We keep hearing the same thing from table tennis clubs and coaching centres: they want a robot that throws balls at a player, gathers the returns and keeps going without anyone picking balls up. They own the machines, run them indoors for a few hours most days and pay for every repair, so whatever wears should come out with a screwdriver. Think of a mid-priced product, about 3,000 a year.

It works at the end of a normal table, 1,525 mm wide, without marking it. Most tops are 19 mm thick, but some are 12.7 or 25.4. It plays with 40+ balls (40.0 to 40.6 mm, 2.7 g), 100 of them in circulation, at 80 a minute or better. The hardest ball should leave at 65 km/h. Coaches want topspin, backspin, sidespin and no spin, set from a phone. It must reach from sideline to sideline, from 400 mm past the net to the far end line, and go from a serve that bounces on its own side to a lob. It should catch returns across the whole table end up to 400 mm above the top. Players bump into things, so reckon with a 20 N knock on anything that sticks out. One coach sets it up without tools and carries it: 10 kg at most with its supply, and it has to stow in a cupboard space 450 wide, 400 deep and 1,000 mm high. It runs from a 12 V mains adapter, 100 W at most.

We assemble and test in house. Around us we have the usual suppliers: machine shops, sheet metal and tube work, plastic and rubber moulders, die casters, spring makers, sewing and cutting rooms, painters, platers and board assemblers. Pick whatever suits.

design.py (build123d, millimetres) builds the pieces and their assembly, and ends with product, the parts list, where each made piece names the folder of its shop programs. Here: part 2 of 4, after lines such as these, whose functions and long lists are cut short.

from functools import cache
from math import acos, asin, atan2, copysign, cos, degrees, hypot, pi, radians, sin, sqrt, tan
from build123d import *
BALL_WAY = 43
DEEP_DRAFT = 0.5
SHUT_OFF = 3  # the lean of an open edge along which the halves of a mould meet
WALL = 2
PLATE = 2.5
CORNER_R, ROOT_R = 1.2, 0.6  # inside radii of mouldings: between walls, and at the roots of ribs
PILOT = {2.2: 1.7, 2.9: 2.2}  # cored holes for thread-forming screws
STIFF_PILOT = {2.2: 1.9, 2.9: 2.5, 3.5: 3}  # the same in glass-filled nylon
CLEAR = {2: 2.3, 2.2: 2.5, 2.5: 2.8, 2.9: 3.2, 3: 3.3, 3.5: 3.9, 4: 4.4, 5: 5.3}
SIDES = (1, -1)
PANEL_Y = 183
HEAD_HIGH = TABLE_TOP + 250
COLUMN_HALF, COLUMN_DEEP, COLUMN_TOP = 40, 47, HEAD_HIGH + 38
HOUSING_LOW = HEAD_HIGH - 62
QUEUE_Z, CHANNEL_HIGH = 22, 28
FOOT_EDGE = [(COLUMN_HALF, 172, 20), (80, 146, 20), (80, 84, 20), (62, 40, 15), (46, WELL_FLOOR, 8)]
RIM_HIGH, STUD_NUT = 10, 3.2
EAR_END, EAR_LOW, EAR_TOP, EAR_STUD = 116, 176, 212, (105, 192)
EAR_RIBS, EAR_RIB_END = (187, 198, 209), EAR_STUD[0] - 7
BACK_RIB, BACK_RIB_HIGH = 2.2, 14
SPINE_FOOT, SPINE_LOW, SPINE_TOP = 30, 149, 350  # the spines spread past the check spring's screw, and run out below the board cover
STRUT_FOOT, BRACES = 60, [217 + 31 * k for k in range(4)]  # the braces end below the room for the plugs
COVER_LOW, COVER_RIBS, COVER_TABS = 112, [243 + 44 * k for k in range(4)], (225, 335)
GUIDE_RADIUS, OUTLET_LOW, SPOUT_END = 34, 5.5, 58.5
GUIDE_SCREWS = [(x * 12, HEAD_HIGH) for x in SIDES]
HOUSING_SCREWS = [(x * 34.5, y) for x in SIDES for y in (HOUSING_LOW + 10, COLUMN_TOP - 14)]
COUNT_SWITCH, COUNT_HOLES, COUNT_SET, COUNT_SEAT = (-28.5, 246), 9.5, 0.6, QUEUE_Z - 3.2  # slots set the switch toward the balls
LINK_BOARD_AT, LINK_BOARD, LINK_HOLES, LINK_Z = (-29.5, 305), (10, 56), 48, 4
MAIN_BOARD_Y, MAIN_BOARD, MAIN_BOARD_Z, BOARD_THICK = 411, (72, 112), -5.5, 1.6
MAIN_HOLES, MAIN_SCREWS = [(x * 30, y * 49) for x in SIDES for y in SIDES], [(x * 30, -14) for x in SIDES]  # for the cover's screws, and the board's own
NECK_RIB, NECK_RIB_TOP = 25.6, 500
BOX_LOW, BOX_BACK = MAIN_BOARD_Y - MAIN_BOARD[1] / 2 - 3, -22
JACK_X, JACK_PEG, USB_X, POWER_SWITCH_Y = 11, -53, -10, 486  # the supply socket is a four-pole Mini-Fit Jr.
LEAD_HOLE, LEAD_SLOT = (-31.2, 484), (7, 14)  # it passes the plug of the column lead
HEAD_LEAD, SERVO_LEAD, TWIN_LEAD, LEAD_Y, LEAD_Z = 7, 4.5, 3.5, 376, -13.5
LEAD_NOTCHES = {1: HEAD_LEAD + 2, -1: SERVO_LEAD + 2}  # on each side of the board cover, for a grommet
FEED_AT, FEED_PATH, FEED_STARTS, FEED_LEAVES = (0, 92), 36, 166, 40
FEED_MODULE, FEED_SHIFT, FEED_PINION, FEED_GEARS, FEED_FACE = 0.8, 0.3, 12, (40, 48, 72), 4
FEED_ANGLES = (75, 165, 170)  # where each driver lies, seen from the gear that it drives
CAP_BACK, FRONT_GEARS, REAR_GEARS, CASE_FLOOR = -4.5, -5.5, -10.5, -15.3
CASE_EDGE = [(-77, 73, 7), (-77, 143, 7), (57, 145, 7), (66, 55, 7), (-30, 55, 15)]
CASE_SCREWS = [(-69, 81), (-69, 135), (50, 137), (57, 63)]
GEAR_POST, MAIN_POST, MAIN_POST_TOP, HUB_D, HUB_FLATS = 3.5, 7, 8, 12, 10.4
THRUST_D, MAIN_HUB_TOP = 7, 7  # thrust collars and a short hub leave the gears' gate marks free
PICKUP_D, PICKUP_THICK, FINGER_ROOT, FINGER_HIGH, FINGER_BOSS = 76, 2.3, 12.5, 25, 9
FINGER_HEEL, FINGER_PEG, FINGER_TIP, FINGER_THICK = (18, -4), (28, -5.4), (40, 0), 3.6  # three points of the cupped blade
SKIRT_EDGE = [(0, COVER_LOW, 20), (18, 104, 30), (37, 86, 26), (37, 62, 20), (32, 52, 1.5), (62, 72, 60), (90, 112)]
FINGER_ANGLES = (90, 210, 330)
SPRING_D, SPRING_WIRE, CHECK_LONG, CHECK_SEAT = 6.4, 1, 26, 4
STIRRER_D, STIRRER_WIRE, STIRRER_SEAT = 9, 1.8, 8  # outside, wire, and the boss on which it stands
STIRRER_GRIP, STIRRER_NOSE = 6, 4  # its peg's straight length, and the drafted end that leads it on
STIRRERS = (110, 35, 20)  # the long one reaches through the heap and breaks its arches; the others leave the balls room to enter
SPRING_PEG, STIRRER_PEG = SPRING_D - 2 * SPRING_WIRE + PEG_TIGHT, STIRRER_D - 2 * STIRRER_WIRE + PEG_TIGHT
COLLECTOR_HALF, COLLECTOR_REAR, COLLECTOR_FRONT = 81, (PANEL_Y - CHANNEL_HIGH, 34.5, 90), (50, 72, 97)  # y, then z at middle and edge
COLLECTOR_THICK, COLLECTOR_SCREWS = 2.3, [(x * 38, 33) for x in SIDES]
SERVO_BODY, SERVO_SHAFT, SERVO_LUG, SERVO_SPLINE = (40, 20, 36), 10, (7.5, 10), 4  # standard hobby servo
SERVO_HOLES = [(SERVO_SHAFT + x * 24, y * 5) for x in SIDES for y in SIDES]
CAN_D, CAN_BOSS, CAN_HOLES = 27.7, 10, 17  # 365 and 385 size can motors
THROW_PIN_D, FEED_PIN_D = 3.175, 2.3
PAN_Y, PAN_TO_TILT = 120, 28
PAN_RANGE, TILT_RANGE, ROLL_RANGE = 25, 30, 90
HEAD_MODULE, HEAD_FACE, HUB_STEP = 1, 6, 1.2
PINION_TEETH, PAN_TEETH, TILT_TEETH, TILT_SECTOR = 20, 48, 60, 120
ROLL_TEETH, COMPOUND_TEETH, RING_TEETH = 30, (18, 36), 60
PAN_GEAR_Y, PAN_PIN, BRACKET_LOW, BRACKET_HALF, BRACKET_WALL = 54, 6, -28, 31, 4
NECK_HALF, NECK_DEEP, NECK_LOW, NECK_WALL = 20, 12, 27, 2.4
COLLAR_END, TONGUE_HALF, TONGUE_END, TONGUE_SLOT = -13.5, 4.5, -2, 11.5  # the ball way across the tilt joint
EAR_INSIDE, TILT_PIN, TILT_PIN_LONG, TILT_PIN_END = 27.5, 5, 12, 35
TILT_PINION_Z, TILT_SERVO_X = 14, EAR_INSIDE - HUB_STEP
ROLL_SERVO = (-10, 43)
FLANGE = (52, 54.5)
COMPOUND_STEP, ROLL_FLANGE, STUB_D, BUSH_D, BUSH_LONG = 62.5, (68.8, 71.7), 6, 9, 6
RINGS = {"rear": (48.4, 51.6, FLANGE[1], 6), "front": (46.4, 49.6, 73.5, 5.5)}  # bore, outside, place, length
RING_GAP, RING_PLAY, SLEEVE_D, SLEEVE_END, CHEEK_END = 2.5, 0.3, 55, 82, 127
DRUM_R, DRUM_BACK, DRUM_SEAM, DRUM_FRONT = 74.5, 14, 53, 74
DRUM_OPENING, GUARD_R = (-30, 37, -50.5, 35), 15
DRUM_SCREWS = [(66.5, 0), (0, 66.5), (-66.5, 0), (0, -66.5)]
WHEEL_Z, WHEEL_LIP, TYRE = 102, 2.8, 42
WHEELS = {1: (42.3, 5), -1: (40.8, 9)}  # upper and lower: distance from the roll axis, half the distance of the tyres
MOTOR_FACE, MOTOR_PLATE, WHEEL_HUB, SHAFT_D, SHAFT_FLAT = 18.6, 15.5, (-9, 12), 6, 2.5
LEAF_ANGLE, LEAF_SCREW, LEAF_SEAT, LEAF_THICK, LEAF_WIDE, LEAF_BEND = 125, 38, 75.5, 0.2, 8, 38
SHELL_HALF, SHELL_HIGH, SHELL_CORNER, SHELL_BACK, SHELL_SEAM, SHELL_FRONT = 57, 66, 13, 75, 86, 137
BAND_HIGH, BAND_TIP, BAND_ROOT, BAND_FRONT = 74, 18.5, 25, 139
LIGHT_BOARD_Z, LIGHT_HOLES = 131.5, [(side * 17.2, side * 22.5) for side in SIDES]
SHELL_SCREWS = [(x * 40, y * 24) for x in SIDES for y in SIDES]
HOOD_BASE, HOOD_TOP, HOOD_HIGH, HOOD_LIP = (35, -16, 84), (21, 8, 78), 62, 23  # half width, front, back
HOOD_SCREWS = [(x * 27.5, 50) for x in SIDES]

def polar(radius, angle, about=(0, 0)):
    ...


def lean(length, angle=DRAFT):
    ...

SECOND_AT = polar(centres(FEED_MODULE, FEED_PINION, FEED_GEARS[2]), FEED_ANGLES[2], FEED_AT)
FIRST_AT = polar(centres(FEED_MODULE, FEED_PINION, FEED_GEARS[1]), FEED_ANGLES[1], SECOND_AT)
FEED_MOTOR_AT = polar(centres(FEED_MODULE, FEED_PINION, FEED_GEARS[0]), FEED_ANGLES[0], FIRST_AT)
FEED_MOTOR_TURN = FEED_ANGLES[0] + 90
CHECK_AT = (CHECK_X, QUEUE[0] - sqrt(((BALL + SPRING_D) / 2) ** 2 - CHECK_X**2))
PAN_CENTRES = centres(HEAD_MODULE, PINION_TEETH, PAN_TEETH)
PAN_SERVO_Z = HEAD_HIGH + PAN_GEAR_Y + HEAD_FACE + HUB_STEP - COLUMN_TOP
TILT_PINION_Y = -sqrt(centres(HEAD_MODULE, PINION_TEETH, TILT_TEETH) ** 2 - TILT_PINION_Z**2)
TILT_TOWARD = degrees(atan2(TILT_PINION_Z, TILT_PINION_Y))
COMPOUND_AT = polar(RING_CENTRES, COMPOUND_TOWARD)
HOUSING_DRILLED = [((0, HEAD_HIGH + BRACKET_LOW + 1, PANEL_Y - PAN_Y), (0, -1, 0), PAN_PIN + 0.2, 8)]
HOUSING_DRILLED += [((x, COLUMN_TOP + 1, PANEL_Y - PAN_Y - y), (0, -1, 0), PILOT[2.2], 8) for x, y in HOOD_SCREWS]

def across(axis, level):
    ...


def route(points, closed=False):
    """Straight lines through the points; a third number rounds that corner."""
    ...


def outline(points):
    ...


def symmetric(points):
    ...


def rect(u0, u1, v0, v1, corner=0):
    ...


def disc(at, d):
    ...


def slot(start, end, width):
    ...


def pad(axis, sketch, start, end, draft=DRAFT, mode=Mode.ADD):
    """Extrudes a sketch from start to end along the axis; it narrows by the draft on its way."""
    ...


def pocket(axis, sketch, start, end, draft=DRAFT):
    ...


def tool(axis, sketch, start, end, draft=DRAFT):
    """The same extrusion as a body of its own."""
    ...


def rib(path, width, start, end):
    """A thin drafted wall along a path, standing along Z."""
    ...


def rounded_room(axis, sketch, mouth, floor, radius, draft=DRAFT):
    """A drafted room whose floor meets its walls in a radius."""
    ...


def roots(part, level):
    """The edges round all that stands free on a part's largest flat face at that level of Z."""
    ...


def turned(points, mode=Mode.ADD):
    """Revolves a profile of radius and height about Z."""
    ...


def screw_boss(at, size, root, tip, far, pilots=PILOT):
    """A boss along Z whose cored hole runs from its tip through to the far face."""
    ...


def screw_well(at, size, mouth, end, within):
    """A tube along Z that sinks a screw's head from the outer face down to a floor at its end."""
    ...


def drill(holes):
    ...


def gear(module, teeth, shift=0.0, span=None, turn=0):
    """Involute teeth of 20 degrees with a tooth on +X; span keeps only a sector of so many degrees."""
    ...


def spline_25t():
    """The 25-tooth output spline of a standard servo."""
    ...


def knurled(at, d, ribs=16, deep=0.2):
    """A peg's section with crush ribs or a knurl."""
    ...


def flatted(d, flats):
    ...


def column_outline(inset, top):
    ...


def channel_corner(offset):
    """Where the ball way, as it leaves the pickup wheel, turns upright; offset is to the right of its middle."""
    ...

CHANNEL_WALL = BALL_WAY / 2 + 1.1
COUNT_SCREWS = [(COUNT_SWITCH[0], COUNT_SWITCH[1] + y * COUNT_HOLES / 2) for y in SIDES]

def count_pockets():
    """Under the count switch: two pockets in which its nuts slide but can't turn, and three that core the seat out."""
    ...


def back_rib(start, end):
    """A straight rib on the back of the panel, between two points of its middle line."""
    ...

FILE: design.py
def make_back_panel():
    with BuildPart() as panel:
        pad("Z", column_outline(0, COLUMN_TOP), 0, -PLATE, 0)
        slot_edge = [(EAR_STUD[0] + 2.5, EAR_LOW, 2), (EAR_STUD[0] + 2.5, EAR_STUD[1] + 2.5, 2.4), (EAR_STUD[0] - 2.5, EAR_STUD[1] + 2.5, 2.4), (EAR_STUD[0] - 2.5, EAR_LOW, 2)]
        pad("Z", outline(symmetric([(COLUMN_HALF - 2, EAR_TOP + 22), (COLUMN_HALF + 4, EAR_TOP, 14), (EAR_END, EAR_TOP, 6), (EAR_END, EAR_LOW, 5), *slot_edge])), 0, -PLATE, 0)
        # Ribs across the back carry the column on its ears
        for y in EAR_RIBS:
            back_rib((-EAR_RIB_END - 1, y), (EAR_RIB_END + 1, y))
        # Two spines bridge the gaps in the walls of the ball way, and crossed braces keep the column from twisting
        back_rib((-STRUT_FOOT - 3, SPINE_LOW), (STRUT_FOOT + 3, SPINE_LOW))
        for x in SIDES:
            foot, knee = Vector(x * SPINE_FOOT, SPINE_LOW), Vector(x * CHANNEL_WALL, EAR_RIBS[-1])
            back_rib(foot, knee)
            back_rib(knee, (x * CHANNEL_WALL, SPINE_TOP + 1))
            back_rib((x * STRUT_FOOT, SPINE_LOW), (foot + knee) / 2)
            for low, high in zip(BRACES, BRACES[1:]):
                back_rib((x * CHANNEL_WALL, low), (-x * CHANNEL_WALL, high))
        upright = panel.edges().filter_by_position(Axis.Z, -PLATE - BACK_RIB_HIGH + 1, -PLATE - 1)
        fillet([edge for edge in upright if abs(edge.center().X) < STRUT_FOOT + 2 and edge.center().Y < SPINE_TOP], CORNER_R)
        cells = panel.faces().filter_by(Plane.XY).filter_by_position(Axis.Z, -PLATE - 0.01, -PLATE + 0.01).sort_by(SortBy.AREA)[:-1]
        fillet([*roots(panel.part, -PLATE), *cells.edges()], ROOT_R)
        for x in SIDES:
            pocket("Y", outline([(x * u, -PLATE - v) for u, v in ((EAR_RIB_END, 0), (55, BACK_RIB_HIGH), (EAR_END, BACK_RIB_HIGH), (EAR_END, 0))]), EAR_LOW, EAR_TOP, 0)
        run_out = [(SPINE_TOP, 0), (BRACES[-1] + 2, BACK_RIB_HIGH), (BOX_LOW, BACK_RIB_HIGH), (BOX_LOW, 0)]
        pocket("X", outline([(y, -PLATE - v) for y, v in run_out]), -COLUMN_HALF, COLUMN_HALF, 0)
        # Rim round the clear cover
        add(tool("Z", column_outline(0, HOUSING_LOW - 0.3), 0, RIM_HIGH) - rounded_room("Z", column_outline(WALL - 0.3, COLUMN_TOP), RIM_HIGH, 0, ROOT_R))
        # Walls of the ball way: round the pickup wheel, and up the column with gaps for the check spring and the count switch
        outer = FEED_PATH + CHANNEL_WALL
        leaves = polar(outer, FEED_LEAVES, FEED_AT)
        right = route([leaves, channel_corner(CHANNEL_WALL), (CHANNEL_WALL, CHECK_AT[1] - 6)])
        rib(Wire([Edge.make_three_point_arc(polar(outer, FEED_STARTS, FEED_AT), polar(outer, 270, FEED_AT), leaves), *right.edges()]), 2.2, 0, CHANNEL_HIGH)
        rib(route([(-15.5, 137.5), (-CHANNEL_WALL, 152, 35), (-CHANNEL_WALL, COUNT_SWITCH[1] - 12)]), 2.2, 0, CHANNEL_HIGH)
        # They step out beside the ball guide and run on into the housing, where they take the head's moment
        for x, low in ((1, CHECK_AT[1] + 9), (-1, COUNT_SWITCH[1] + 12)):
            rib(route([(x * CHANNEL_WALL, low), (x * CHANNEL_WALL, HOUSING_LOW - 12, 8), (x * NECK_RIB, HOUSING_LOW - 4, 8), (x * NECK_RIB, NECK_RIB_TOP)]), 2.2, 0, CHANNEL_HIGH)
        fillet(roots(panel.part, 0), ROOT_R)
        for x in SIDES:
            pad("Z", rect(*sorted((x * NECK_RIB, x * 28)), MAIN_BOARD_Y + MAIN_HOLES[0][1] - 1.5, MAIN_BOARD_Y + MAIN_HOLES[0][1] + 1.5), 0, 4.5, DEEP_DRAFT)
        # Tabs close the board cover's notches behind the grommets
        for x, wide in LEAD_NOTCHES.items():
            tab = tool("Z", rect(*sorted((x * (COLUMN_HALF - WALL + 0.1), x * (COLUMN_HALF - 0.1))), LEAD_Y - wide / 2 + 0.2, LEAD_Y + wide / 2 - 0.2), -PLATE, LEAD_Z + wide / 4, DEEP_DRAFT)
            add(tab - tool("X", disc((LEAD_Y, LEAD_Z), wide), -50, 50, 0))
        # Low ribs on which the balls ride
        pad("X", outline([(140, 0), (160, 2), (HOUSING_LOW - 0.3, 2), (HOUSING_LOW - 0.3, 0)]), -0.8, 0.8, 0)
        for y in COVER_RIBS:
            pad("Z", rect(-CHANNEL_WALL, CHANNEL_WALL, y - 21, y - 19.5), 0, 1.5, 0)
        # Seat of the count switch, with slots and pockets for its nuts
        x, y = COUNT_SWITCH
        pad("Z", rect(x - 5, 0.6 - CHANNEL_WALL, y - 14, y + 14), 0, COUNT_SEAT, DEEP_DRAFT)
        add(count_pockets(), mode=Mode.SUBTRACT)
        for _, y in COUNT_SCREWS:
            pocket("Z", slot((x - COUNT_SET, y), (x + COUNT_SET, y), CLEAR[2]), COUNT_SEAT, COUNT_SEAT - PLATE, 0)
        for at in CASE_SCREWS:
            screw_boss(at, 2.9, 0, 7.5, -PLATE)
        for at in COLLECTOR_SCREWS:
            screw_boss(at, 2.9, 0, CHANNEL_HIGH, -PLATE)
        for y in SIDES:
            screw_boss((LINK_BOARD_AT[0], LINK_BOARD_AT[1] + y * LINK_HOLES / 2), 2.2, 0, LINK_Z, -PLATE)
        for x, y in MAIN_HOLES + MAIN_SCREWS:
            pad("Z", disc((x, MAIN_BOARD_Y + y), 6.3), 0, 4.5, DEEP_DRAFT)
            screw_boss((x, MAIN_BOARD_Y + y), 2.9, -PLATE, MAIN_BOARD_Z, 4.5)
        for at, d in [(FEED_AT, PICKUP_D + 1), (FEED_MOTOR_AT, CAN_D + 1.3), *[(at, CLEAR[2.9]) for at in [CHECK_AT, *GUIDE_SCREWS, *HOUSING_SCREWS]]]:
            pocket("Z", disc(at, d), 0, -PLATE, 0)
        pocket("Z", Pos(*LEAD_HOLE) * rect(-LEAD_SLOT[0] / 2, LEAD_SLOT[0] / 2, -LEAD_SLOT[1] / 2, LEAD_SLOT[1] / 2, 1), 0, -PLATE, 0)
        for x in SIDES:
            for y in COVER_TABS:
                pocket("Z", rect(*sorted((x * (COLUMN_HALF - 5.6), x * (COLUMN_HALF - WALL))), y - 5.5, y + 5.5), ROOT_R, -PLATE, 0)
    return panel.part


def cover_body(inset):
    half = COLUMN_HALF - WALL - 0.3 - inset
    edge = [(half, HOUSING_LOW + 40), (half, FOOT_EDGE[0][1] - 1.3 - 0.55 * inset, 22 + inset), (half + 40, FOOT_EDGE[1][1] - 1.3 - 0.55 * inset, 20 - inset), (half + 40, 20)]
    with BuildPart() as body:
        pad("Z", outline(symmetric([(*edge[0], 20 - inset), *edge[1:3], (*edge[3], 20 - inset)])), 0, COLUMN_DEEP - 0.5 - inset)
        fillet(body.faces().sort_by(Axis.Z)[-1].edges(), 17 - inset)
    return body.part


def cover_reach():
    """What is left of the cover's body: on the rising side a skirt comes down over the pickup wheel and keeps the balls in their fingers."""
    flare = lean(COLUMN_DEEP, SHUT_OFF) - lean(COLUMN_DEEP)
    top = HOUSING_LOW - 0.3 - flare
    edge = route([(90, top), (-90, top), (-90, COVER_LOW), *SKIRT_EDGE], closed=True)
    return tool("Z", Face(edge.offset_2d(flare, Kind.INTERSECTION)), 0, COLUMN_DEEP, SHUT_OFF)


def cover_room():
    """The cover's inside; the ribs that centre the queue run into its walls in a radius."""
    with BuildPart() as room:
        plain = add(cover_body(WALL))
        for y in COVER_RIBS:
            pocket("Z", rect(-COLUMN_HALF, COLUMN_HALF, y - 0.9, y + 0.9), COLUMN_DEEP - 1.5, CHANNEL_HIGH + 1.5, DEEP_DRAFT)
            fillet([edge for edge in room.edges(Select.NEW) if edge.center().Z > CHANNEL_HIGH + 1.6], ROOT_R)
        add(tool("Y", disc((0, QUEUE_Z + 1), BALL_WAY + 1), COVER_RIBS[0] - 5, COVER_RIBS[-1] + 5, 0) & plain)
    return room.part


def make_clear_cover():
    half, front = COLUMN_HALF - WALL - 0.3, COLUMN_DEEP - 0.5 - WALL
    with BuildPart() as cover:
        add(cover_body(0))
        add(cover_room(), mode=Mode.SUBTRACT)
        # The rib that strips the balls off the pickup wheel, above its fingers
        rib(route([(-15, 136), (-8, 124, 40), (2.5, COVER_LOW - 0.5)]), 2, front + 0.5, FINGER_HIGH + 1.5)
        fillet(roots(cover.part, front), ROOT_R)
        add(cover_reach(), mode=Mode.INTERSECT)
        for x in SIDES:
            for y in COVER_TABS:
                hook = [(half - WALL, 0), (half, 0), (half, -PLATE - 0.1), (half + 1.05, -PLATE - 0.1), (half - 0.6, -PLATE - 3), (half - WALL + 0.2, -PLATE - 3)]
                add(tool("Y", outline([(x * u, v) for u, v in hook]), y - 6, y + 6, 0) & tool("Z", rect(-50, 50, y - 5, y + 5), 0, -PLATE - 3))
    return cover.part


def collector_arc(end, offset, share=1):
    """Three points of the scoop's section at one end, offset below its upper face, over a share of its width."""
    _, low, high = end
    radius = (COLLECTOR_HALF**2 + (high - low) ** 2) / (2 * (high - low))
    spread = share * degrees(asin(COLLECTOR_HALF / radius))
    return [polar(radius + offset, -90 + k * spread, (0, low + radius)) for k in (-1, 0, 1)]


def collector_section(end):
    upper, lower = collector_arc(end, 0), collector_arc(end, COLLECTOR_THICK)
    with BuildSketch() as sketch:
        with BuildLine():
            ThreePointArc(*upper)
            Line(upper[2], lower[2])
            ThreePointArc(*reversed(lower))
            Line(lower[0], upper[0])
        make_face()
    return across("Y", end[0]) * sketch.face()


def make_collector():
    """Leads the balls from the trough's slopes down to the pickup wheel; dirt falls through its holes."""
    rear = COLLECTOR_REAR[0]
    with BuildPart() as collector:
        loft([collector_section(COLLECTOR_REAR), collector_section(COLLECTOR_FRONT)], ruled=True)
        ends = collector_arc(COLLECTOR_REAR, 0.3)
        above = Face(Wire([Edge.make_three_point_arc(*ends), Edge.make_line(ends[2], ends[0])]))
        flange = tool("X", outline([(rear, 26), (rear - 2.2, 26), (rear - 2.8, 56), (rear, 56)]), -50, 50, 0) & tool("Y", outline(symmetric([(48, 56), (44, 26, 4)])), rear, rear - 4, 0)
        add(flange - tool("Y", above, rear + 1, rear - 5, 0))
        fillet(collector.edges(Select.NEW).sort_by(Axis.Y)[0], CORNER_R)
        for at in COLLECTOR_SCREWS:
            pocket("Y", disc(at, CLEAR[2.9]), rear, rear - 3, 0)
        extrude([disc((18 * column + 9 * (row % 2), 62 + 19 * row), 3.5) for row in range(4) for column in range(-3 + row // 2, 4 - row // 2 - row % 2)], 130, mode=Mode.SUBTRACT)
    return collector.part


def case_outline(inset=0):
    return Face(route(CASE_EDGE, closed=True).offset_2d(-inset, Kind.INTERSECTION)) if inset else outline(CASE_EDGE)


def make_feed_case():
    """The mounting plate, on whose posts the feed gears run."""
    back = CASE_FLOOR - PLATE
    with BuildPart() as case:
        body = add(rounded_room("Z", case_outline(), CAP_BACK, back, CORNER_R + WALL))
        add(rounded_room("Z", case_outline(WALL), CAP_BACK, CASE_FLOOR, CORNER_R), mode=Mode.SUBTRACT)
        for at in CASE_SCREWS:
            screw_well(at, 2.9, back, CAP_BACK, body)
        for at in (FIRST_AT, SECOND_AT):
            pad("Z", disc(at, GEAR_POST + 0.1), CASE_FLOOR, -PLATE - 0.2, DEEP_DRAFT)
        pad("Z", disc(SECOND_AT, THRUST_D), CASE_FLOOR, REAR_GEARS - FEED_FACE - 0.1)
        pad("Z", disc(FEED_AT, MAIN_POST), CASE_FLOOR, MAIN_POST_TOP, DEEP_DRAFT)
        pocket("Z", disc(FEED_AT, 3.6), back, MAIN_POST_TOP - 10, DEEP_DRAFT)
        pocket("Z", disc(FEED_AT, STIFF_PILOT[2.9]), MAIN_POST_TOP, MAIN_POST_TOP - 10, 0)
    return case.part


def make_feed_cap():
    """Closes the gear case and carries the feed motor."""
    holes = [(FEED_AT, 36), (FEED_MOTOR_AT, CAN_BOSS + 0.2), (FIRST_AT, GEAR_POST), *[(at, CLEAR[2.9]) for at in CASE_SCREWS]]
    holes += [(polar(way * CAN_HOLES / 2, FEED_MOTOR_TURN, FEED_MOTOR_AT), CLEAR[2.5]) for way in SIDES]
    with BuildPart() as cap:
        pad("Z", case_outline(), CAP_BACK, -PLATE, 0)
        pad("Z", disc(FIRST_AT, THRUST_D), CAP_BACK, FRONT_GEARS + 0.3)
        for at, d in holes:
            pocket("Z", disc(at, d), -PLATE, FRONT_GEARS, 0)
        # The first gear's post locates the cap; the second's enters a short slot that takes up their distance
        pocket("Z", slot(*[polar(0.25 * way, FEED_ANGLES[1], SECOND_AT) for way in SIDES], GEAR_POST), -PLATE, CAP_BACK, 0)
    return cap.part


def make_feed_pinion():
    """Pressed on the motor's knurled pin."""
    with BuildPart() as pinion:
        pad("Z", gear(FEED_MODULE, FEED_PINION, FEED_SHIFT), FRONT_GEARS + 0.2, FRONT_GEARS - FEED_FACE - 0.5, 0)
        pocket("Z", disc((0, 0), FEED_PIN_D - 0.09), 0, CASE_FLOOR, 0)
    return pinion.part


def make_transfer_gear(teeth, wheel, pinion, play):
    """The bore narrows from the pinion's end, where it has this play on the post's nominal size."""
    with BuildPart() as transfer:
        pad("Z", gear(FEED_MODULE, teeth, -FEED_SHIFT), wheel, wheel - FEED_FACE, 0)
        pad("Z", gear(FEED_MODULE, FEED_PINION, FEED_SHIFT), *pinion, 0)
        pocket("Z", disc((0, 0), GEAR_POST + play), pinion[1], 2 * pinion[0] - pinion[1], DEEP_DRAFT)
    return transfer.part


def make_first_gear():
    return make_transfer_gear(FEED_GEARS[0], FRONT_GEARS, (FRONT_GEARS - FEED_FACE, CASE_FLOOR + 0.1), 0.3)


def make_second_gear():
    return make_transfer_gear(FEED_GEARS[1], REAR_GEARS, (REAR_GEARS, CAP_BACK - 0.3), 0.4)


def make_main_gear():
    """Its hub drives the pickup wheel by two flats."""
    with BuildPart() as wheel:
        pad("Z", gear(FEED_MODULE, FEED_GEARS[2], -FEED_SHIFT), FRONT_GEARS, FRONT_GEARS - FEED_FACE, 0)
        pocket("Z", disc((0, 0), 48), FRONT_GEARS, FRONT_GEARS - 1.5, 0)
        pad("Z", disc((0, 0), HUB_D), FRONT_GEARS - FEED_FACE, CASE_FLOOR + 0.1)
        pad("Z", disc((0, 0), HUB_D + 2), FRONT_GEARS - 1.5, -PICKUP_THICK)
        pad("Z", flatted(HUB_D, HUB_FLATS), -PICKUP_THICK, MAIN_HUB_TOP, DEEP_DRAFT)
        pocket("Z", disc((0, 0), MAIN_POST + 0.2), CASE_FLOOR, MAIN_POST_TOP, DEEP_DRAFT)
    return wheel.part

def make_pickup_wheel():
    with BuildPart() as wheel:
        pad("Z", disc((0, 0), PICKUP_D), 0, -PICKUP_THICK, 0)
        pad("Z", disc((0, 0), HUB_D + 4.5), 0, MAIN_POST_TOP - 0.3)
        pocket("Z", flatted(HUB_D - 0.06, HUB_FLATS - 0.06), -PICKUP_THICK, MAIN_POST_TOP, DEEP_DRAFT)
        for angle in FINGER_ANGLES:
            pocket("Z", disc(polar(FINGER_ROOT, angle), CLEAR[2.9]), 0, -PICKUP_THICK, 0)
            pocket("Z", Rot(Z=angle) * disc(FINGER_PEG, 3.1), 0, -PICKUP_THICK, 0)
    return wheel.part


def make_finger():
    """Cups a ball above its centre, so that it is neither lifted out nor wedged on the wall, and carries a stirring spring."""
    with BuildPart() as finger:
        blade = Wire([Edge.make_three_point_arc(FINGER_HEEL, FINGER_PEG, FINGER_TIP)])
        rib(blade, FINGER_THICK, 0, FINGER_HIGH)
        pad("Z", slot((FINGER_ROOT, 0), FINGER_HEEL, 3), 0, FINGER_BOSS - 1)
        pad("Z", disc((FINGER_ROOT, 0), STIRRER_SEAT), 0, FINGER_BOSS)
        peg, neck = knurled((FINGER_ROOT, 0), STIRRER_PEG), FINGER_BOSS + STIRRER_GRIP
        pad("Z", peg, FINGER_BOSS, neck, 0)
        pad("Z", peg, neck, neck + STIRRER_NOSE)
        pad("Z", disc(FINGER_PEG, 3), 0, -2, 0)
        pocket("Z", disc((FINGER_ROOT, 0), PILOT[2.9]), 0, FINGER_BOSS + 4, 0.6)
    return finger.part


def make_spring_post():
    """Screwed into the channel, it carries the check spring."""
    with BuildPart() as post:
        pad("Z", disc((0, 0), SPRING_D + 0.6), 0, CHECK_SEAT)
        pad("Z", knurled((0, 0), SPRING_PEG), CHECK_SEAT, CHECK_SEAT + 6, 0)
        pocket("Z", disc((0, 0), PILOT[2.9]), 0, CHECK_SEAT + 4, 0.6)
    return post.part


def make_coil(outside, wire, length):
    with BuildPart() as coil:
        turned([(outside / 2 - wire, 0), (outside / 2, 0), (outside / 2, length), (outside / 2 - wire, length)])
    return coil.part


def make_long_stirrer():
    return make_coil(STIRRER_D, STIRRER_WIRE, STIRRERS[0])


def make_medium_stirrer():
    return make_coil(STIRRER_D, STIRRER_WIRE, STIRRERS[1])


def make_short_stirrer():
    return make_coil(STIRRER_D, STIRRER_WIRE, STIRRERS[2])


def make_check_spring():
    return make_coil(SPRING_D, SPRING_WIRE, CHECK_LONG)


def guide_body(inset):
    radius, mouth = GUIDE_RADIUS + BALL_WAY / 2 + 1.5, COLUMN_DEEP - PLATE
    low, top = HOUSING_LOW - 5 * inset, HEAD_HIGH - GUIDE_RADIUS + radius - inset
    side = outline([(low + lean(mouth - inset, SHUT_OFF), inset), (top, inset, radius - inset), (top, 70), (low - lean(70 - mouth, SHUT_OFF), 70)])
    half = BALL_WAY / 2 + WALL + lean(mouth) - inset
    with BuildPart() as body:
        pad("X", side, -30, 30, 0)
        pad("Z", rect(-half, half, low - 5, COLUMN_TOP), mouth, -1, mode=Mode.INTERSECT)
        cheeks = body.faces().sort_by(Axis.X)
        fillet([edge for cheek in (cheeks[0], cheeks[-1]) for edge in cheek.edges() if edge.center().Y > HOUSING_LOW + 3 and edge.center().Z < mouth - 1], CORNER_R + WALL - inset)
    return body.part


def make_ball_guide():
    """Turns the queue forward into the head."""
    with BuildPart() as guide:
        add(guide_body(0))
        for at in GUIDE_SCREWS:
            pad("Z", disc(at, 6.6), 14, 0)
        add(guide_body(WALL), mode=Mode.SUBTRACT)
        for at in GUIDE_SCREWS:
            pocket("Z", disc(at, PILOT[2.9]), 0, 8, 0)
    return guide.part


def housing_body(inset, low):
    with BuildPart() as body:
        pad("Z", rect(-COLUMN_HALF + inset, COLUMN_HALF - inset, low, COLUMN_TOP - inset), 0, COLUMN_DEEP - inset, DEEP_DRAFT)
        fillet(body.faces().sort_by(Axis.Z)[-1].edges().filter_by(Axis.Y), 9 - inset)
    return body.part


def housing_room():
    """The housing's inside: its screw bosses, and two pads under its top, run into the walls in a radius."""
    seats = [(rect(x - 3.5, x + 3.5, COLUMN_TOP - 4.8, COLUMN_TOP - 1), COLUMN_DEEP - PLATE + 0.5) for x, _ in HOOD_SCREWS]
    seats += [(slot((x, y), (copysign(COLUMN_HALF, x), y), 7), COLUMN_DEEP) for x, y in HOUSING_SCREWS]
    with BuildPart() as room:
        add(housing_body(PLATE, HOUSING_LOW - 10))
        fillet(room.faces().sort_by(Axis.Y)[-1].edges().sort_by(Axis.Z)[1:], CORNER_R)
        for seat, root in seats:
            pocket("Z", seat, root, 0, DEEP_DRAFT)
            fillet([edge for edge in room.edges(Select.NEW) if edge.center().Z > 1], ROOT_R)
    return room.part


def outlet(grown=0):
    return slot((0, HEAD_HIGH), (0, HEAD_HIGH - OUTLET_LOW), BALL_WAY + 2 * grown)


def make_guide_housing(drilled=True):
    """Covers the ball guide, and carries the pan bracket on a lug."""
    inner, seat, axis = COLUMN_DEEP - PLATE, HEAD_HIGH + BRACKET_LOW, PANEL_Y - PAN_Y
    with BuildPart() as housing:
        add(housing_body(0, HOUSING_LOW))
        add(housing_room(), mode=Mode.SUBTRACT)
        for at in HOUSING_SCREWS:
            pocket("Z", disc(at, 3.7), COLUMN_DEEP, 10, DEEP_DRAFT)
            pocket("Z", disc(at, PILOT[2.9]), 0, 10, DEEP_DRAFT)
        # Lug with two gussets; its seat falls a little toward the pin's hole
        add(tool("Z", rect(-7, 7, seat - 4.2, seat + lean(axis - COLUMN_DEEP, DEEP_DRAFT)), COLUMN_DEEP, axis + 6, DEEP_DRAFT) & tool("Y", slot((0, 30), (0, axis - 1), 14.5), seat - 6, seat + 1, 0))
        for x in SIDES:
            gusset = outline([(seat - 3, COLUMN_DEEP), (seat - 20, COLUMN_DEEP), (seat - 3, axis)])
            add(tool("X", gusset, -8, 8, 0) & tool("Z", rect(x * 5 - 1, x * 5 + 1, seat - 22, seat), COLUMN_DEEP, axis, DEEP_DRAFT))
        # The outlet is chamfered inside; its spout reaches as near to the pan bracket as the panning allows
        clear = outline(symmetric([(25, COLUMN_DEEP - 1), (25, SPOUT_END - lean(23, PAN_RANGE + 1)), (2, SPOUT_END)]))
        add(tool("Z", disc((0, HEAD_HIGH), BALL_WAY + 5), COLUMN_DEEP, SPOUT_END, DEEP_DRAFT) & tool("Y", clear, HEAD_HIGH, COLUMN_TOP, 0))
        fillet(roots(housing.part, COLUMN_DEEP), ROOT_R)
        pocket("Z", outlet(), inner + 2, SPOUT_END, -DEEP_DRAFT)
        pocket("Z", outlet(2), inner, inner + 2, 45)
        if drilled:
            drill(HOUSING_DRILLED)
    return housing.part


def board_box(inset):
    return rect(-COLUMN_HALF + inset, COLUMN_HALF - inset, BOX_LOW + inset, COLUMN_TOP - inset, 4 - inset)


def board_notches():
    """For the supply socket and its plug's latch, the USB socket, the pan servo's lead, and the leads that come with plugs and grommets on."""
    notches = [
        tool("Z", rect(JACK_X - 6.7, JACK_X + 6.7, BOX_LOW - 5, BOX_LOW + 7.7), -PLATE, BOX_BACK, SHUT_OFF),
        tool("Z", rect(USB_X - 7.6, USB_X + 7.6, BOX_LOW - 5, BOX_LOW + 5), -PLATE, BOX_BACK + WALL, SHUT_OFF),
        tool("Z", rect(-4.4, 4.4, COLUMN_TOP - 4, COLUMN_TOP + 5), -PLATE, -PLATE - 12, SHUT_OFF),
    ]
    for x, wide in LEAD_NOTCHES.items():
        notch = outline([(LEAD_Y + y * (wide / 2 + lean(z - LEAD_Z, SHUT_OFF)), z, corner) for y, z, corner in (
            (-1, 0, 0), (-1, LEAD_Z - wide / 2, wide / 2 - 0.05), (1, LEAD_Z - wide / 2, wide / 2 - 0.05), (1, 0, 0))])
        notches.append(tool("X", notch, x * (COLUMN_HALF + 5), x * (COLUMN_HALF - 3), 0))
    return notches


def switch_window():
    return tool("X", rect(POWER_SWITCH_Y - 9.6, POWER_SWITCH_Y + 9.6, -PLATE - 12.7, -PLATE), COLUMN_HALF - 3, 2 * COLUMN_HALF, 0)


def make_board_cover():
    board = MAIN_BOARD_Z - BOARD_THICK
    with BuildPart() as cover:
        body = add(rounded_room("Z", board_box(0), -PLATE, BOX_BACK, CORNER_R + WALL))
        add(rounded_room("Z", board_box(WALL), -PLATE, BOX_BACK + WALL, CORNER_R), mode=Mode.SUBTRACT)
        for x, y in MAIN_HOLES:
            screw_well((x, MAIN_BOARD_Y + y), 2.9, BOX_BACK, board, body)
        fillet(roots(cover.part, BOX_BACK + WALL), ROOT_R)
        add([*board_notches(), switch_window()], mode=Mode.SUBTRACT)
        for k in range(-3, 4):
            pocket("Z", slot((6 * k, MAIN_BOARD_Y - 5), (6 * k, MAIN_BOARD_Y + 40), 2.5), BOX_BACK, BOX_BACK + WALL, 0)
    return cover.part


def make_main_board(drilled=True):
    with BuildPart() as board:
        pad("Z", rect(-MAIN_BOARD[0] / 2, MAIN_BOARD[0] / 2, -MAIN_BOARD[1] / 2, MAIN_BOARD[1] / 2), 0, BOARD_THICK, 0)
        for at in MAIN_HOLES + MAIN_SCREWS:
            pocket("Z", disc(at, CLEAR[2.9]), 0, BOARD_THICK, 0)
        if drilled:
            pocket("Z", disc((-JACK_X, JACK_PEG), 3), 0, BOARD_THICK, 0)  # for the peg of the supply socket
    return board.part


def make_link_board():
    """Joins the feed motor and the count switch to the column's lead."""
    with BuildPart() as board:
        pad("Z", rect(-LINK_BOARD[0] / 2, LINK_BOARD[0] / 2, -LINK_BOARD[1] / 2, LINK_BOARD[1] / 2), 0, BOARD_THICK, 0)
        for y in SIDES:
            pocket("Z", disc((0, y * LINK_HOLES / 2), CLEAR[2.2]), 0, BOARD_THICK, 0)
    return board.part


def hood_body(inset):
    ends = [(0, HOOD_BASE), (HOOD_HIGH, HOOD_TOP)]
    with BuildPart() as body:
        loft([across("Z", z) * rect(-half + inset, half - inset, front + inset, back - inset, 8 - inset) for z, (half, front, back) in ends], ruled=True)
        if inset:
            split(bisect_by=Plane.XY.offset(HOOD_HIGH - inset), keep=Keep.BOTTOM)
        fillet(body.faces().sort_by(Axis.Z)[-1].edges(), 5 - inset)
    return body.part


def make_pan_cover():
    """Holds the pan servo and the bracket's upper pin."""
    body, room = hood_body(0), hood_body(WALL)
    lugs = PAN_SERVO_Z + SERVO_LUG[1]
    with BuildPart() as cover:
        add(body)
        add(room, mode=Mode.SUBTRACT)
        pocket("X", outline([(-20, -1), (16, -1), (8, HOOD_LIP, 6), (-20, HOOD_LIP)]), -40, 40, 0)
        middle = hood_body(1)
        add(tool("Z", disc((0, 0), PAN_PIN + 4.6), HOOD_HIGH, HOOD_LIP, DEEP_DRAFT) & middle)
        add(tool("Z", rect(-1.5, 1.5, -10, 0), HOOD_HIGH, HOOD_LIP, DEEP_DRAFT) & middle)
        bore = lambda end: tool("Z", disc((0, 0), PAN_PIN + 0.25), HOOD_LIP, end, DEEP_DRAFT)
        add([bore(HOOD_LIP + 9), bore(HOOD_HIGH) & room], mode=Mode.SUBTRACT)
        for along, x in SERVO_HOLES:
            pad("Z", disc((x, PAN_CENTRES + along), 5), HOOD_HIGH - 1, lugs, DEEP_DRAFT)
            pocket("Z", disc((x, PAN_CENTRES + along), PILOT[2.2]), lugs, lugs + 12, 0.6)
        for x, y in HOOD_SCREWS:
            add(tool("Z", slot((x, y), (2 * x, y), 10.8), HOOD_HIGH, 0, DEEP_DRAFT) & middle)
            pocket("Z", slot((x, y), (2 * x, y), 7.6), HOOD_HIGH, WALL, DEEP_DRAFT)
            pocket("Z", disc((x, y), CLEAR[2.2]), WALL, 0, 0)
    return cover.part


# Head
def ear_gap(extra=0.0):
    """The room between the bracket's ears, which widens forward."""
    root = -PAN_TO_TILT + BRACKET_WALL / 2
    return tool("Y", outline(symmetric([(EAR_INSIDE + lean(70, DEEP_DRAFT) + extra, root + 70), (EAR_INSIDE + extra, root)])), -60, 90, 0)


def neck_rooms(grown=0.0):
    """The two cells of the bracket's neck, cored from the top."""
    half = NECK_DEEP / 2 - NECK_WALL + grown
    cell = lambda x: rect(*sorted((x * (PAN_PIN / 2 + 0.2 - grown), x * (NECK_HALF - NECK_WALL + grown))), -PAN_TO_TILT - half, half - PAN_TO_TILT, 1)
    return [tool("Y", cell(x), PAN_GEAR_Y + HEAD_FACE, NECK_LOW + NECK_WALL - grown, DEEP_DRAFT) for x in SIDES]


def make_pan_bracket():
    """Turns on two pins; it carries the half-round pan gear on a boxed neck, a plain ear and the toothed tilt sector."""
    back, front = -PAN_TO_TILT - BRACKET_WALL / 2, -PAN_TO_TILT + BRACKET_WALL / 2
    gear_top, neck_back = PAN_GEAR_Y + HEAD_FACE, -PAN_TO_TILT - NECK_DEEP / 2
    with BuildPart() as bracket:
        for x in SIDES:
            pad("X", outline([(-16, front - 1), (16, front - 1), (7, 8.5, 6.5), (-7, 8.5, 6.5)]), x * (EAR_INSIDE - 1), x * BRACKET_HALF)
            pad("X", disc((0, 0), 10.5), x * BRACKET_HALF, x * TILT_PIN_END)
        sector = gear(HEAD_MODULE, TILT_TEETH, span=TILT_SECTOR, turn=TILT_TOWARD)
        pad("X", sector, EAR_INSIDE - 1, BRACKET_HALF, 0)
        pad("X", (sector - disc((0, 0), HEAD_MODULE * TILT_TEETH - 7.5)).face(), BRACKET_HALF, EAR_INSIDE + HEAD_FACE, 0)
        add(ear_gap(), mode=Mode.SUBTRACT)
        pad("Z", outline(symmetric([(BRACKET_HALF, BRACKET_LOW, 8), (BRACKET_HALF, 22, 8), (NECK_HALF - 0.2, 36)])), back, front, 0)
        for way in SIDES:
            pad("Z", rect(-NECK_HALF, NECK_HALF, NECK_LOW, PAN_GEAR_Y + 1), -PAN_TO_TILT, way * NECK_DEEP / 2 - PAN_TO_TILT, DEEP_DRAFT)
            pocket("Z", rect(-1.2, 1.2, NECK_LOW + NECK_WALL, PAN_GEAR_Y - 2), way * NECK_DEEP / 2 - PAN_TO_TILT, way * NECK_WALL / 2 - PAN_TO_TILT)
        # A collar, and two tongues that run in the rear tube's slots, carry the balls across the tilt joint
        pad("Z", disc((0, 0), BALL_WAY + 4.4), front, TONGUE_END, DEEP_DRAFT)
        for x in SIDES:
            beside = outline([(x * TONGUE_HALF, TONGUE_END), (x * (TONGUE_HALF + 0.3), COLLAR_END), (x * 24, COLLAR_END), (x * 24, TONGUE_END)])
            pocket("Y", beside, -25, 25, 0)
        pocket("Z", disc((0, 0), BALL_WAY), 2 - PAN_TO_TILT, TONGUE_END, -DEEP_DRAFT)
        turned([(0, back), (BALL_WAY / 2 + 3, back), (BALL_WAY / 2 + 0.8, back + 1.5), (BALL_WAY / 2, front), (0, front)], Mode.SUBTRACT)
        half_gear = Pos(0, -PAN_TO_TILT) * gear(HEAD_MODULE, PAN_TEETH, span=165, turn=-90)
        with BuildPart() as crown:
            pad("Y", half_gear, PAN_GEAR_Y, gear_top, 0)
            pad("Y", rect(-NECK_HALF - 0.2, NECK_HALF + 0.2, neck_back, neck_back + NECK_DEEP + 0.2), PAN_GEAR_Y, gear_top, DEEP_DRAFT)
            pocket("Y", (disc((0, -PAN_TO_TILT), 40) & rect(-30, 30, -60, neck_back)).face(), gear_top, gear_top - 3, 0)
            pocket("X", outline([(PAN_GEAR_Y, neck_back), (PAN_GEAR_Y + lean(30), neck_back - 30), (PAN_GEAR_Y - 1, neck_back - 30)]), -30, 30, 0)
        add(neck_rooms(), mode=Mode.SUBTRACT)
        pad("Y", disc((0, -PAN_TO_TILT), PAN_PIN), gear_top, gear_top + 8, DEEP_DRAFT)
        pocket("Y", disc((0, -PAN_TO_TILT), 3), gear_top + 8, PAN_GEAR_Y, DEEP_DRAFT)
        pad("Y", disc((0, -PAN_TO_TILT), PAN_PIN), BRACKET_LOW + 4, BRACKET_LOW - 5, 0)
        for x in SIDES:
            pocket("X", disc((0, 0), TILT_PIN + 0.01), x * TILT_PIN_END, x * (EAR_INSIDE - 1), 0)
    return bracket.part


TILT_PLATE = TILT_SERVO_X - SERVO_LUG[1]


def servo_window():
    start = TILT_PINION_Z - SERVO_SHAFT
    return tool("X", rect(TILT_PINION_Y - 17, TILT_PINION_Y + SERVO_BODY[1] / 2 + 0.3, start - 0.3, start + SERVO_BODY[0] + 0.3), TILT_PLATE, TILT_PLATE - 6)


def make_rear_tube():
    """Tilts in the bracket; its flange carries the tilt and roll servos and the compound gear."""
    rear, front = FLANGE
    (rear_seat, _, _, rear_long), (front_seat, _, front_at, front_long) = RINGS.values()
    end, servo_lugs = front_at + front_long, front - SERVO_LUG[0]
    with BuildPart() as tube:
        pad("Z", disc((0, 0), 49.2), rear, -9, 0.7)
        # Only two ears reach behind the tilt axis
        pocket("X", outline([(-30, 0), (-10, 0), (-7, -8.5, 6), (7, -8.5, 6), (10, 0), (30, 0), (30, -12), (-30, -12)]), -30, 30, 0)
        pad("Z", disc((0, 0), 2 * DRUM_R - 5.5), rear, front, 0)
        seats = [(rear_seat / 2 - 0.05, front), (rear_seat / 2 - 0.1, front + rear_long + 0.5), (rear_seat / 2 - 0.25, front_at), (front_seat / 2 - 0.05, front_at), (front_seat / 2 - 0.1, end - 0.5)]
        turned([(0, front), *seats, (front_seat / 2 - 0.4, end), (0, end)])
        for x in SIDES:
            pad("X", disc((0, 0), 11), x * 22, x * (EAR_INSIDE - 0.05))
            pad("Y", outline([(x * 23, rear), (x * 23, rear - 0.4), (x * 61.5, rear)]), -6, 6, 0)  # draft for the slide that forms the trunnion
        # Stops on top and bottom, which meet the bracket just past the tilt range
        for y in SIDES:
            tip = outline([(y * 10, rear), (y * 10, 0), (y * 21, 0), (y * 28, -10.5), (y * 40, -10.5), (y * 40, rear)])
            add(tool("Z", rect(-19.5, -16.5, *sorted((y * 12, y * 32.5))), rear, -11, DEEP_DRAFT) & tool("X", tip, -25, -10, 0))
        # Plate for the tilt servo
        low, high = TILT_PINION_Y - 12, TILT_PINION_Y + SERVO_BODY[1] / 2 + 0.3
        side = outline([(-14, rear), (-14, 0), (high + 3, 0), (high, -3.5), (low + 0.6, -3.5), (low, rear)])
        add(tool("X", side, TILT_PLATE - 6, TILT_PLATE, 0) & tool("Y", outline([(TILT_PLATE, rear), (TILT_PLATE - 5.1, rear), (TILT_PLATE - 4.5, -4), (TILT_PLATE, -4)]), -60, 0, 0))
        add(servo_window(), mode=Mode.SUBTRACT)
        for along, y in SERVO_HOLES:
            pocket("X", disc((TILT_PINION_Y + y, TILT_PINION_Z + along), PILOT[2.2]), TILT_PLATE, TILT_PLATE - 6, 0)
        # Window and bosses for the roll servo, seat for the compound gear's bush
        left = ROLL_SERVO[0] - SERVO_SHAFT
        for along, y in SERVO_HOLES:
            screw_boss((ROLL_SERVO[0] + along, ROLL_SERVO[1] + y), 2.2, rear, servo_lugs, front)
        pocket("Z", rect(left - 0.3, left + SERVO_BODY[0] + 0.3, ROLL_SERVO[1] - 10.3, ROLL_SERVO[1] + 10.3), rear, front, 0)
        pad("Z", disc(COMPOUND_AT, BUSH_D + 3.6), rear, front - BUSH_LONG - 1.2)
        pocket("Z", disc(COMPOUND_AT, STUB_D + 1), front - BUSH_LONG, front - BUSH_LONG - 1.2, 0)
        pocket("Z", disc(COMPOUND_AT, BUSH_D - 0.06), front, front - BUSH_LONG, 0)
        for at in DRUM_SCREWS:
            pocket("Z", disc(at, CLEAR[2.9]), rear, front, 0)
        turned([(0, -10), (BALL_WAY / 2 + lean(rear + 10, DEEP_DRAFT), -10), (BALL_WAY / 2, rear), (BALL_WAY / 2 + lean(end - rear, DEEP_DRAFT), end), (0, end)], Mode.SUBTRACT)
        # Slots for the bracket's tongues, and a lead-in for the balls
        pocket("Z", rect(-TONGUE_HALF - 1, TONGUE_HALF + 1, -25, 25), 0, TONGUE_SLOT)
        add(tool("Z", disc((0, 0), BALL_WAY + 3), 0, 4, 20) & tool("Z", rect(-19, 19, -30, 30), 0, 4), mode=Mode.SUBTRACT)
        for x in SIDES:
            pocket("X", disc((0, 0), TILT_PIN + 0.1), x * EAR_INSIDE, x * 20, 0)
    return tube.part


def make_ring(which):
    """PTFE guide strip on which the front tube rolls. Its gap lets it take the size of its seat; it lies between a shoulder of each tube."""
    bore, outside, _, length = RINGS[which]
    with BuildPart() as ring:
        turned([(bore / 2, 0), (outside / 2, 0), (outside / 2, length - 0.4), (outside / 2 - 0.4, length), (bore / 2, length)])
        pocket("Z", rect(0, outside, -RING_GAP / 2, RING_GAP / 2), 0, length, 0)
    return ring.part


def make_rear_ring():
    return make_ring("rear")


def make_front_ring():
    return make_ring("front")


def make_gear_bush():
    with BuildPart() as bush:
        turned([(STUB_D / 2 + 0.05, 0), (BUSH_D / 2 - 0.4, 0), (BUSH_D / 2, 0.4), (BUSH_D / 2, BUSH_LONG), (STUB_D / 2 + 0.05, BUSH_LONG)])
    return bush.part


def make_servo_gear(teeth):
    """Sits on a servo's spline under an M3 screw; Z runs from the top of the servo's case."""
    top = HUB_STEP + HEAD_FACE
    with BuildPart() as wheel:
        pad("Z", gear(HEAD_MODULE, teeth), HUB_STEP, top, 0)
        pad("Z", disc((0, 0), 10), HUB_STEP, 0.3, 0)
        pocket("Z", disc((0, 0), HEAD_MODULE * teeth - 7), top, top - 2, 0)
        pocket("Z", spline_25t(), 0, SERVO_SPLINE, 0)
        pocket("Z", disc((0, 0), CLEAR[3]), SERVO_SPLINE, top, 0)
    return wheel.part


def make_pinion():
    return make_servo_gear(PINION_TEETH)


def make_roll_gear():
    return make_servo_gear(ROLL_TEETH)


def make_compound_gear():
    top = COMPOUND_STEP + HEAD_FACE
    with BuildPart() as wheel:
        pad("Z", gear(HEAD_MODULE, COMPOUND_TEETH[1]), COMPOUND_STEP, top, 0)
        pad("Z", gear(HEAD_MODULE, COMPOUND_TEETH[0]), COMPOUND_STEP, FLANGE[1] + 0.8, 0)
        pad("Z", disc((0, 0), BUSH_D), FLANGE[1] + 0.8, FLANGE[1] + 0.1, 0)
        pad("Z", disc((0, 0), STUB_D), FLANGE[1] + 0.1, FLANGE[1] - BUSH_LONG, 0)
        pocket("Z", disc((0, 0), HEAD_MODULE * COMPOUND_TEETH[1] - 7), top, top - 3, 0)
        pocket("Z", disc((0, 0), 10), top - 3, FLANGE[1] + 3.5)
        pocket("Z", disc((0, 0), 2.6), FLANGE[1] + 3.5, FLANGE[1] - BUSH_LONG, DEEP_DRAFT)
    return wheel.part


def motor_screws(side):
    return [(side * WHEELS[side][0], WHEEL_Z + way * CAN_HOLES / 2) for way in SIDES]


def motor_seat(side):
    """The flat on a motor plate."""
    return tool("X", rect(*sorted((side * (WHEELS[side][0] - 14.5), side * 70)), WHEEL_Z - 14.5, WHEEL_Z + 20), side * MOTOR_FACE, side * 100, 0)


def leaf_strip(inner, outer, wide):
    return Rot(Z=LEAF_ANGLE) * rect(inner, outer, -wide / 2, wide / 2)


def leaf_notch():
    return tool("Z", leaf_strip(20, 28, LEAF_WIDE + 1), SLEEVE_END, LEAF_SEAT + 2)


def make_front_tube():
    """Rolls on the rear tube; it carries the ring gear, the two motors, the light board and the shell."""
    rear, front = ROLL_FLANGE
    (_, rear_ring, start, rear_long), (_, front_ring, front_at, front_long) = RINGS.values()
    start, step = start + 0.25, front_at + front_long + 0.5
    with BuildPart() as tube:
        pad("Z", disc((0, 0), 124), rear, front, 0)
        pad("Z", gear(HEAD_MODULE, RING_TEETH), rear, COMPOUND_STEP, 0)
        pad("Z", disc((0, 0), SLEEVE_D + 0.3), COMPOUND_STEP, start)
        pad("Z", disc((0, 0), SLEEVE_D - 1), front, SLEEVE_END)
        # Two cheeks guide the ball between the wheels
        add(tool("Z", disc((0, 0), 49), SLEEVE_END, CHEEK_END, DEEP_DRAFT) & tool("Z", rect(-30, 30, -14.5, 14.5), SLEEVE_END, CHEEK_END, DEEP_DRAFT))
        for side, (away, _) in WHEELS.items():
            pad("Z", rect(*sorted((side * MOTOR_PLATE, side * (MOTOR_FACE + 0.45))), *sorted((side * 12, side * (away + 11.5)))), front, WHEEL_Z + 14, DEEP_DRAFT)
            add(motor_seat(side), mode=Mode.SUBTRACT)
            gusset = outline([(side * 17, front), (side * 32, front), (side * 17, SLEEVE_END + 4)])
            add(tool("Y", gusset, -60, 60, 0) & tool("Z", rect(-40, 40, *sorted((side * 33, side * 35))), front, SLEEVE_END + 5))
            pocket("X", disc((side * away, WHEEL_Z), CAN_BOSS + 0.2), side * MOTOR_FACE, side * MOTOR_PLATE, 0)
            for at in motor_screws(side):
                pocket("X", disc(at, CLEAR[2.5]), side * MOTOR_FACE, side * MOTOR_PLATE, 0)
        for at in SHELL_SCREWS:
            screw_boss(at, 2.9, front, SHELL_BACK, rear, STIFF_PILOT)
        for at in LIGHT_HOLES:
            pad("Z", disc(at, 5.8), front, LIGHT_BOARD_Z - BOARD_THICK, DEEP_DRAFT)
            pocket("Z", disc(at, STIFF_PILOT[2.2]), LIGHT_BOARD_Z - BOARD_THICK, LIGHT_BOARD_Z - 9, DEEP_DRAFT)
        # Seat of the discharge spring, and the notch that keeps it in line
        pad("Z", leaf_strip(LEAF_SCREW - LEAF_FOOT[1], LEAF_SCREW + 3, 5.4), front, LEAF_SEAT)
        pocket("Z", disc(polar(LEAF_SCREW, LEAF_ANGLE), STIFF_PILOT[2.2]), LEAF_SEAT, rear, DEEP_DRAFT)
        add(leaf_notch(), mode=Mode.SUBTRACT)
        rear_bore, front_bore = (rear_ring + RING_PLAY) / 2, (front_ring + RING_PLAY) / 2
        bore = [(rear_bore + 0.4, start), (rear_bore + 0.04, start + 0.4), (rear_bore - 0.02, start + rear_long + 0.1), (front_bore + 0.16, start + rear_long + 0.1), (front_bore + 0.04, front_at), (front_bore - 0.02, step)]
        turned([(0, start), *bore, (BALL_WAY / 2 + 0.3, step), (BALL_WAY / 2 + 0.3 + lean(CHEEK_END - step, DEEP_DRAFT), CHEEK_END), (0, CHEEK_END)], Mode.SUBTRACT)
    return tube.part


def drum_body(inset):
    with BuildPart() as body:
        turned([(0, DRUM_BACK + inset), (59 - inset, DRUM_BACK + inset, 4 - inset), (60 - inset, 25 + 0.4 * inset, 6 + inset), (DRUM_R - 0.3 - inset, 41 + 0.4 * inset, 18 - inset), (DRUM_R - inset, DRUM_SEAM), (0, DRUM_SEAM)])
    return body.part


def guard_body(inset):
    """The blister over the tilt pinion."""
    radius, end = GUARD_R - inset, DRUM_OPENING[1] + WALL - inset
    side = outline([(TILT_PINION_Y + y * (radius + lean(z - TILT_PINION_Z)), z, corner) for y, z, corner in (
        (-1, 44, 0), (-1, TILT_PINION_Z - radius, radius - 0.5), (1, TILT_PINION_Z - radius, radius - 0.5), (1, 44, 0))])
    mouth = lambda z: (TILT_SERVO_X + 1 - inset + lean(DRUM_BACK - z, SHUT_OFF), z)
    plan = outline([mouth(44), mouth(-5), (end + 0.5 - lean(49), -5), (end + 0.5, 44)])
    return tool("X", side, 20, 45, 0) & tool("Y", plan, -60, 0, 0)


def make_drum():
    """The black bowl over the tilt and roll servos."""
    with BuildPart() as drum:
        add(drum_body(0))
        # Opening for the tube, the tilt servo and the bracket's sector
        pocket("Z", rect(*DRUM_OPENING, 5), DRUM_BACK - 1, DRUM_BACK + 18)
        # The guard keeps fingers out of the tilt gears; the sector runs in its slot
        add(guard_body(0) - tool("Z", rect(0, DRUM_OPENING[1] - 0.5, TILT_PINION_Y + 4.5, 0), -5, 45, DEEP_DRAFT))
        add([drum_body(WALL), guard_body(WALL)], mode=Mode.SUBTRACT)
        for x, y in DRUM_SCREWS:
            web = route([(x, y), (x * 1.1, y * 1.1)])
            add(tool("Z", Face(web.offset_2d(2.5)), DRUM_BACK, FLANGE[0], DEEP_DRAFT) & drum_body(1))
            screw_well((x, y), 2.9, DRUM_BACK, FLANGE[0], drum_body(1))
    return drum.part


def make_drum_ring():
    """Closes the drum's front; its lip keeps the front tube on."""
    lip = DRUM_FRONT - WALL
    with BuildPart() as ring:
        turned([(DRUM_R, DRUM_SEAM), (DRUM_R - 0.4, DRUM_FRONT, 8), (59, DRUM_FRONT), (59, lip), (DRUM_R - 0.4 - WALL, lip, 8 - WALL), (DRUM_R - WALL, DRUM_SEAM)])
        for at in DRUM_SCREWS:
            pad("Z", disc(at, 6.4), lip + 0.5, FLANGE[1], DEEP_DRAFT)
            pocket("Z", disc(at, PILOT[2.9] + 0.1), FLANGE[1], lip - 1, 0.7)
    return ring.part


def make_wheel(side):
    """A light spool with two grooves for stretched polyurethane O-rings, hollow between them so that it cradles the ball."""
    apart, seat = WHEELS[side][1], TYRE / 2
    edge, lip, inner = apart + WHEEL_LIP, seat + 1.9, seat - 2
    web = [(5.4, 1.2, CORNER_R), (inner - 0.6, 1.2, CORNER_R)]
    half = [*web, (inner + 0.3, edge), (lip, edge), (lip, apart + 1.5), (seat, apart + 1.4, 1.3), (seat, apart - 1.2, 1.2), (seat + 0.8, apart - 1.8), (seat + 0.3, apart - 2.6), (seat - 0.9, apart - 4.2)]
    with BuildPart() as wheel:
        turned([(0, WHEEL_HUB[1]), (5.2, WHEEL_HUB[1]), *half, *[(p[0], -p[1], *p[2:]) for p in reversed(half)], (5.2, WHEEL_HUB[0]), (0, WHEEL_HUB[0])])
        # A straight land slides on the shaft; the drafted ends of the bore lead it in
        bore = flatted(SHAFT_D + 0.04, 2 * SHAFT_FLAT + 0.04)
        pocket("Z", bore, -4, 4, 0)
        for way, end in zip((-1, 1), WHEEL_HUB):
            pocket("Z", bore, way * 4, end, -0.6)
    return wheel.part


def make_upper_wheel():
    return make_wheel(1)


def make_lower_wheel():
    return make_wheel(-1)


SHAFT_END, SHAFT_COLLAR = WHEEL_HUB[0] + 0.3, WHEEL_HUB[1] + 2  # it ends short of the hub, so that the washer presses on the wheel
COLLAR_D, SHAFT_THREAD, SHAFT_BORE, SHAFT_BORED, SHAFT_DRILL = 9, 6.5, THROW_PIN_D - 0.025, 11, 3

def make_wheel_shaft():
    """Pressed on the motor's pin; two opposite flats drive the wheel and keep it in balance, and a screw holds the wheel against the collar."""
    r = SHAFT_D / 2
    with BuildPart() as shaft:
        turned([(0, SHAFT_END), (r - 0.4, SHAFT_END), (r, SHAFT_END + 0.4), (r, WHEEL_HUB[1]), (COLLAR_D / 2, WHEEL_HUB[1]), (COLLAR_D / 2, SHAFT_COLLAR), (0, SHAFT_COLLAR)])
        for y in SIDES:
            pocket("Z", rect(-4, 4, *sorted((y * SHAFT_FLAT, y * 4))), SHAFT_END, WHEEL_HUB[1], 0)
        pocket("Z", disc((0, 0), SHAFT_BORE), SHAFT_COLLAR, SHAFT_COLLAR - SHAFT_BORED, 0)
        pocket("Z", disc((0, 0), SHAFT_DRILL), SHAFT_COLLAR, SHAFT_COLLAR - SHAFT_BORED - 0.6, 0)
        pocket("Z", disc((0, 0), 2.5), SHAFT_END, SHAFT_COLLAR, 0)
        pocket("Z", disc((0, 0), 3), SHAFT_END, SHAFT_END + SHAFT_THREAD, 0)
    return shaft.part


LEAF_FOOT, LEAF_ARM, LEAF_RADIUS = (-3.5, 6), 18.5, 1.5


def make_discharge_spring():
    """A leaf that holds the next ball back from the wheels; its screw is at the origin and X points to the ball."""
    heel, middle = LEAF_FOOT[1], LEAF_THICK / 2
    corner = (heel + (LEAF_RADIUS + middle) * tan(radians(LEAF_BEND / 2)), middle)
    path = Plane.XZ * route([(LEAF_FOOT[0], middle), (*corner, LEAF_RADIUS + middle), polar(corner[0] - heel + LEAF_ARM, LEAF_BEND, corner)])
    with BuildPart() as leaf:
        sweep(across("X", LEAF_FOOT[0]) * rect(-LEAF_WIDE / 2, LEAF_WIDE / 2, 0, LEAF_THICK), path)
        pocket("Z", disc((0, 0), CLEAR[2.2]), 0, 1, 0)
    return leaf.part


def band_outline(inset):
    return outline([(x * (half - inset), y * high, corner and max(corner, WALL)) for x, y, half, high, corner in (
        (1, -1, BAND_TIP, BAND_HIGH - inset, 3.5 - inset), (1, 1, BAND_ROOT, 0, 0), (1, 1, BAND_TIP, BAND_HIGH - inset, 3.5 - inset),
        (-1, 1, BAND_TIP, BAND_HIGH - inset, 3.5 - inset), (-1, 1, BAND_ROOT, 0, 0), (-1, -1, BAND_TIP, BAND_HIGH - inset, 3.5 - inset))])


def shell_outline(inset):
    return rect(-SHELL_HALF + inset, SHELL_HALF - inset, -SHELL_HIGH + inset, SHELL_HIGH - inset, SHELL_CORNER - inset)
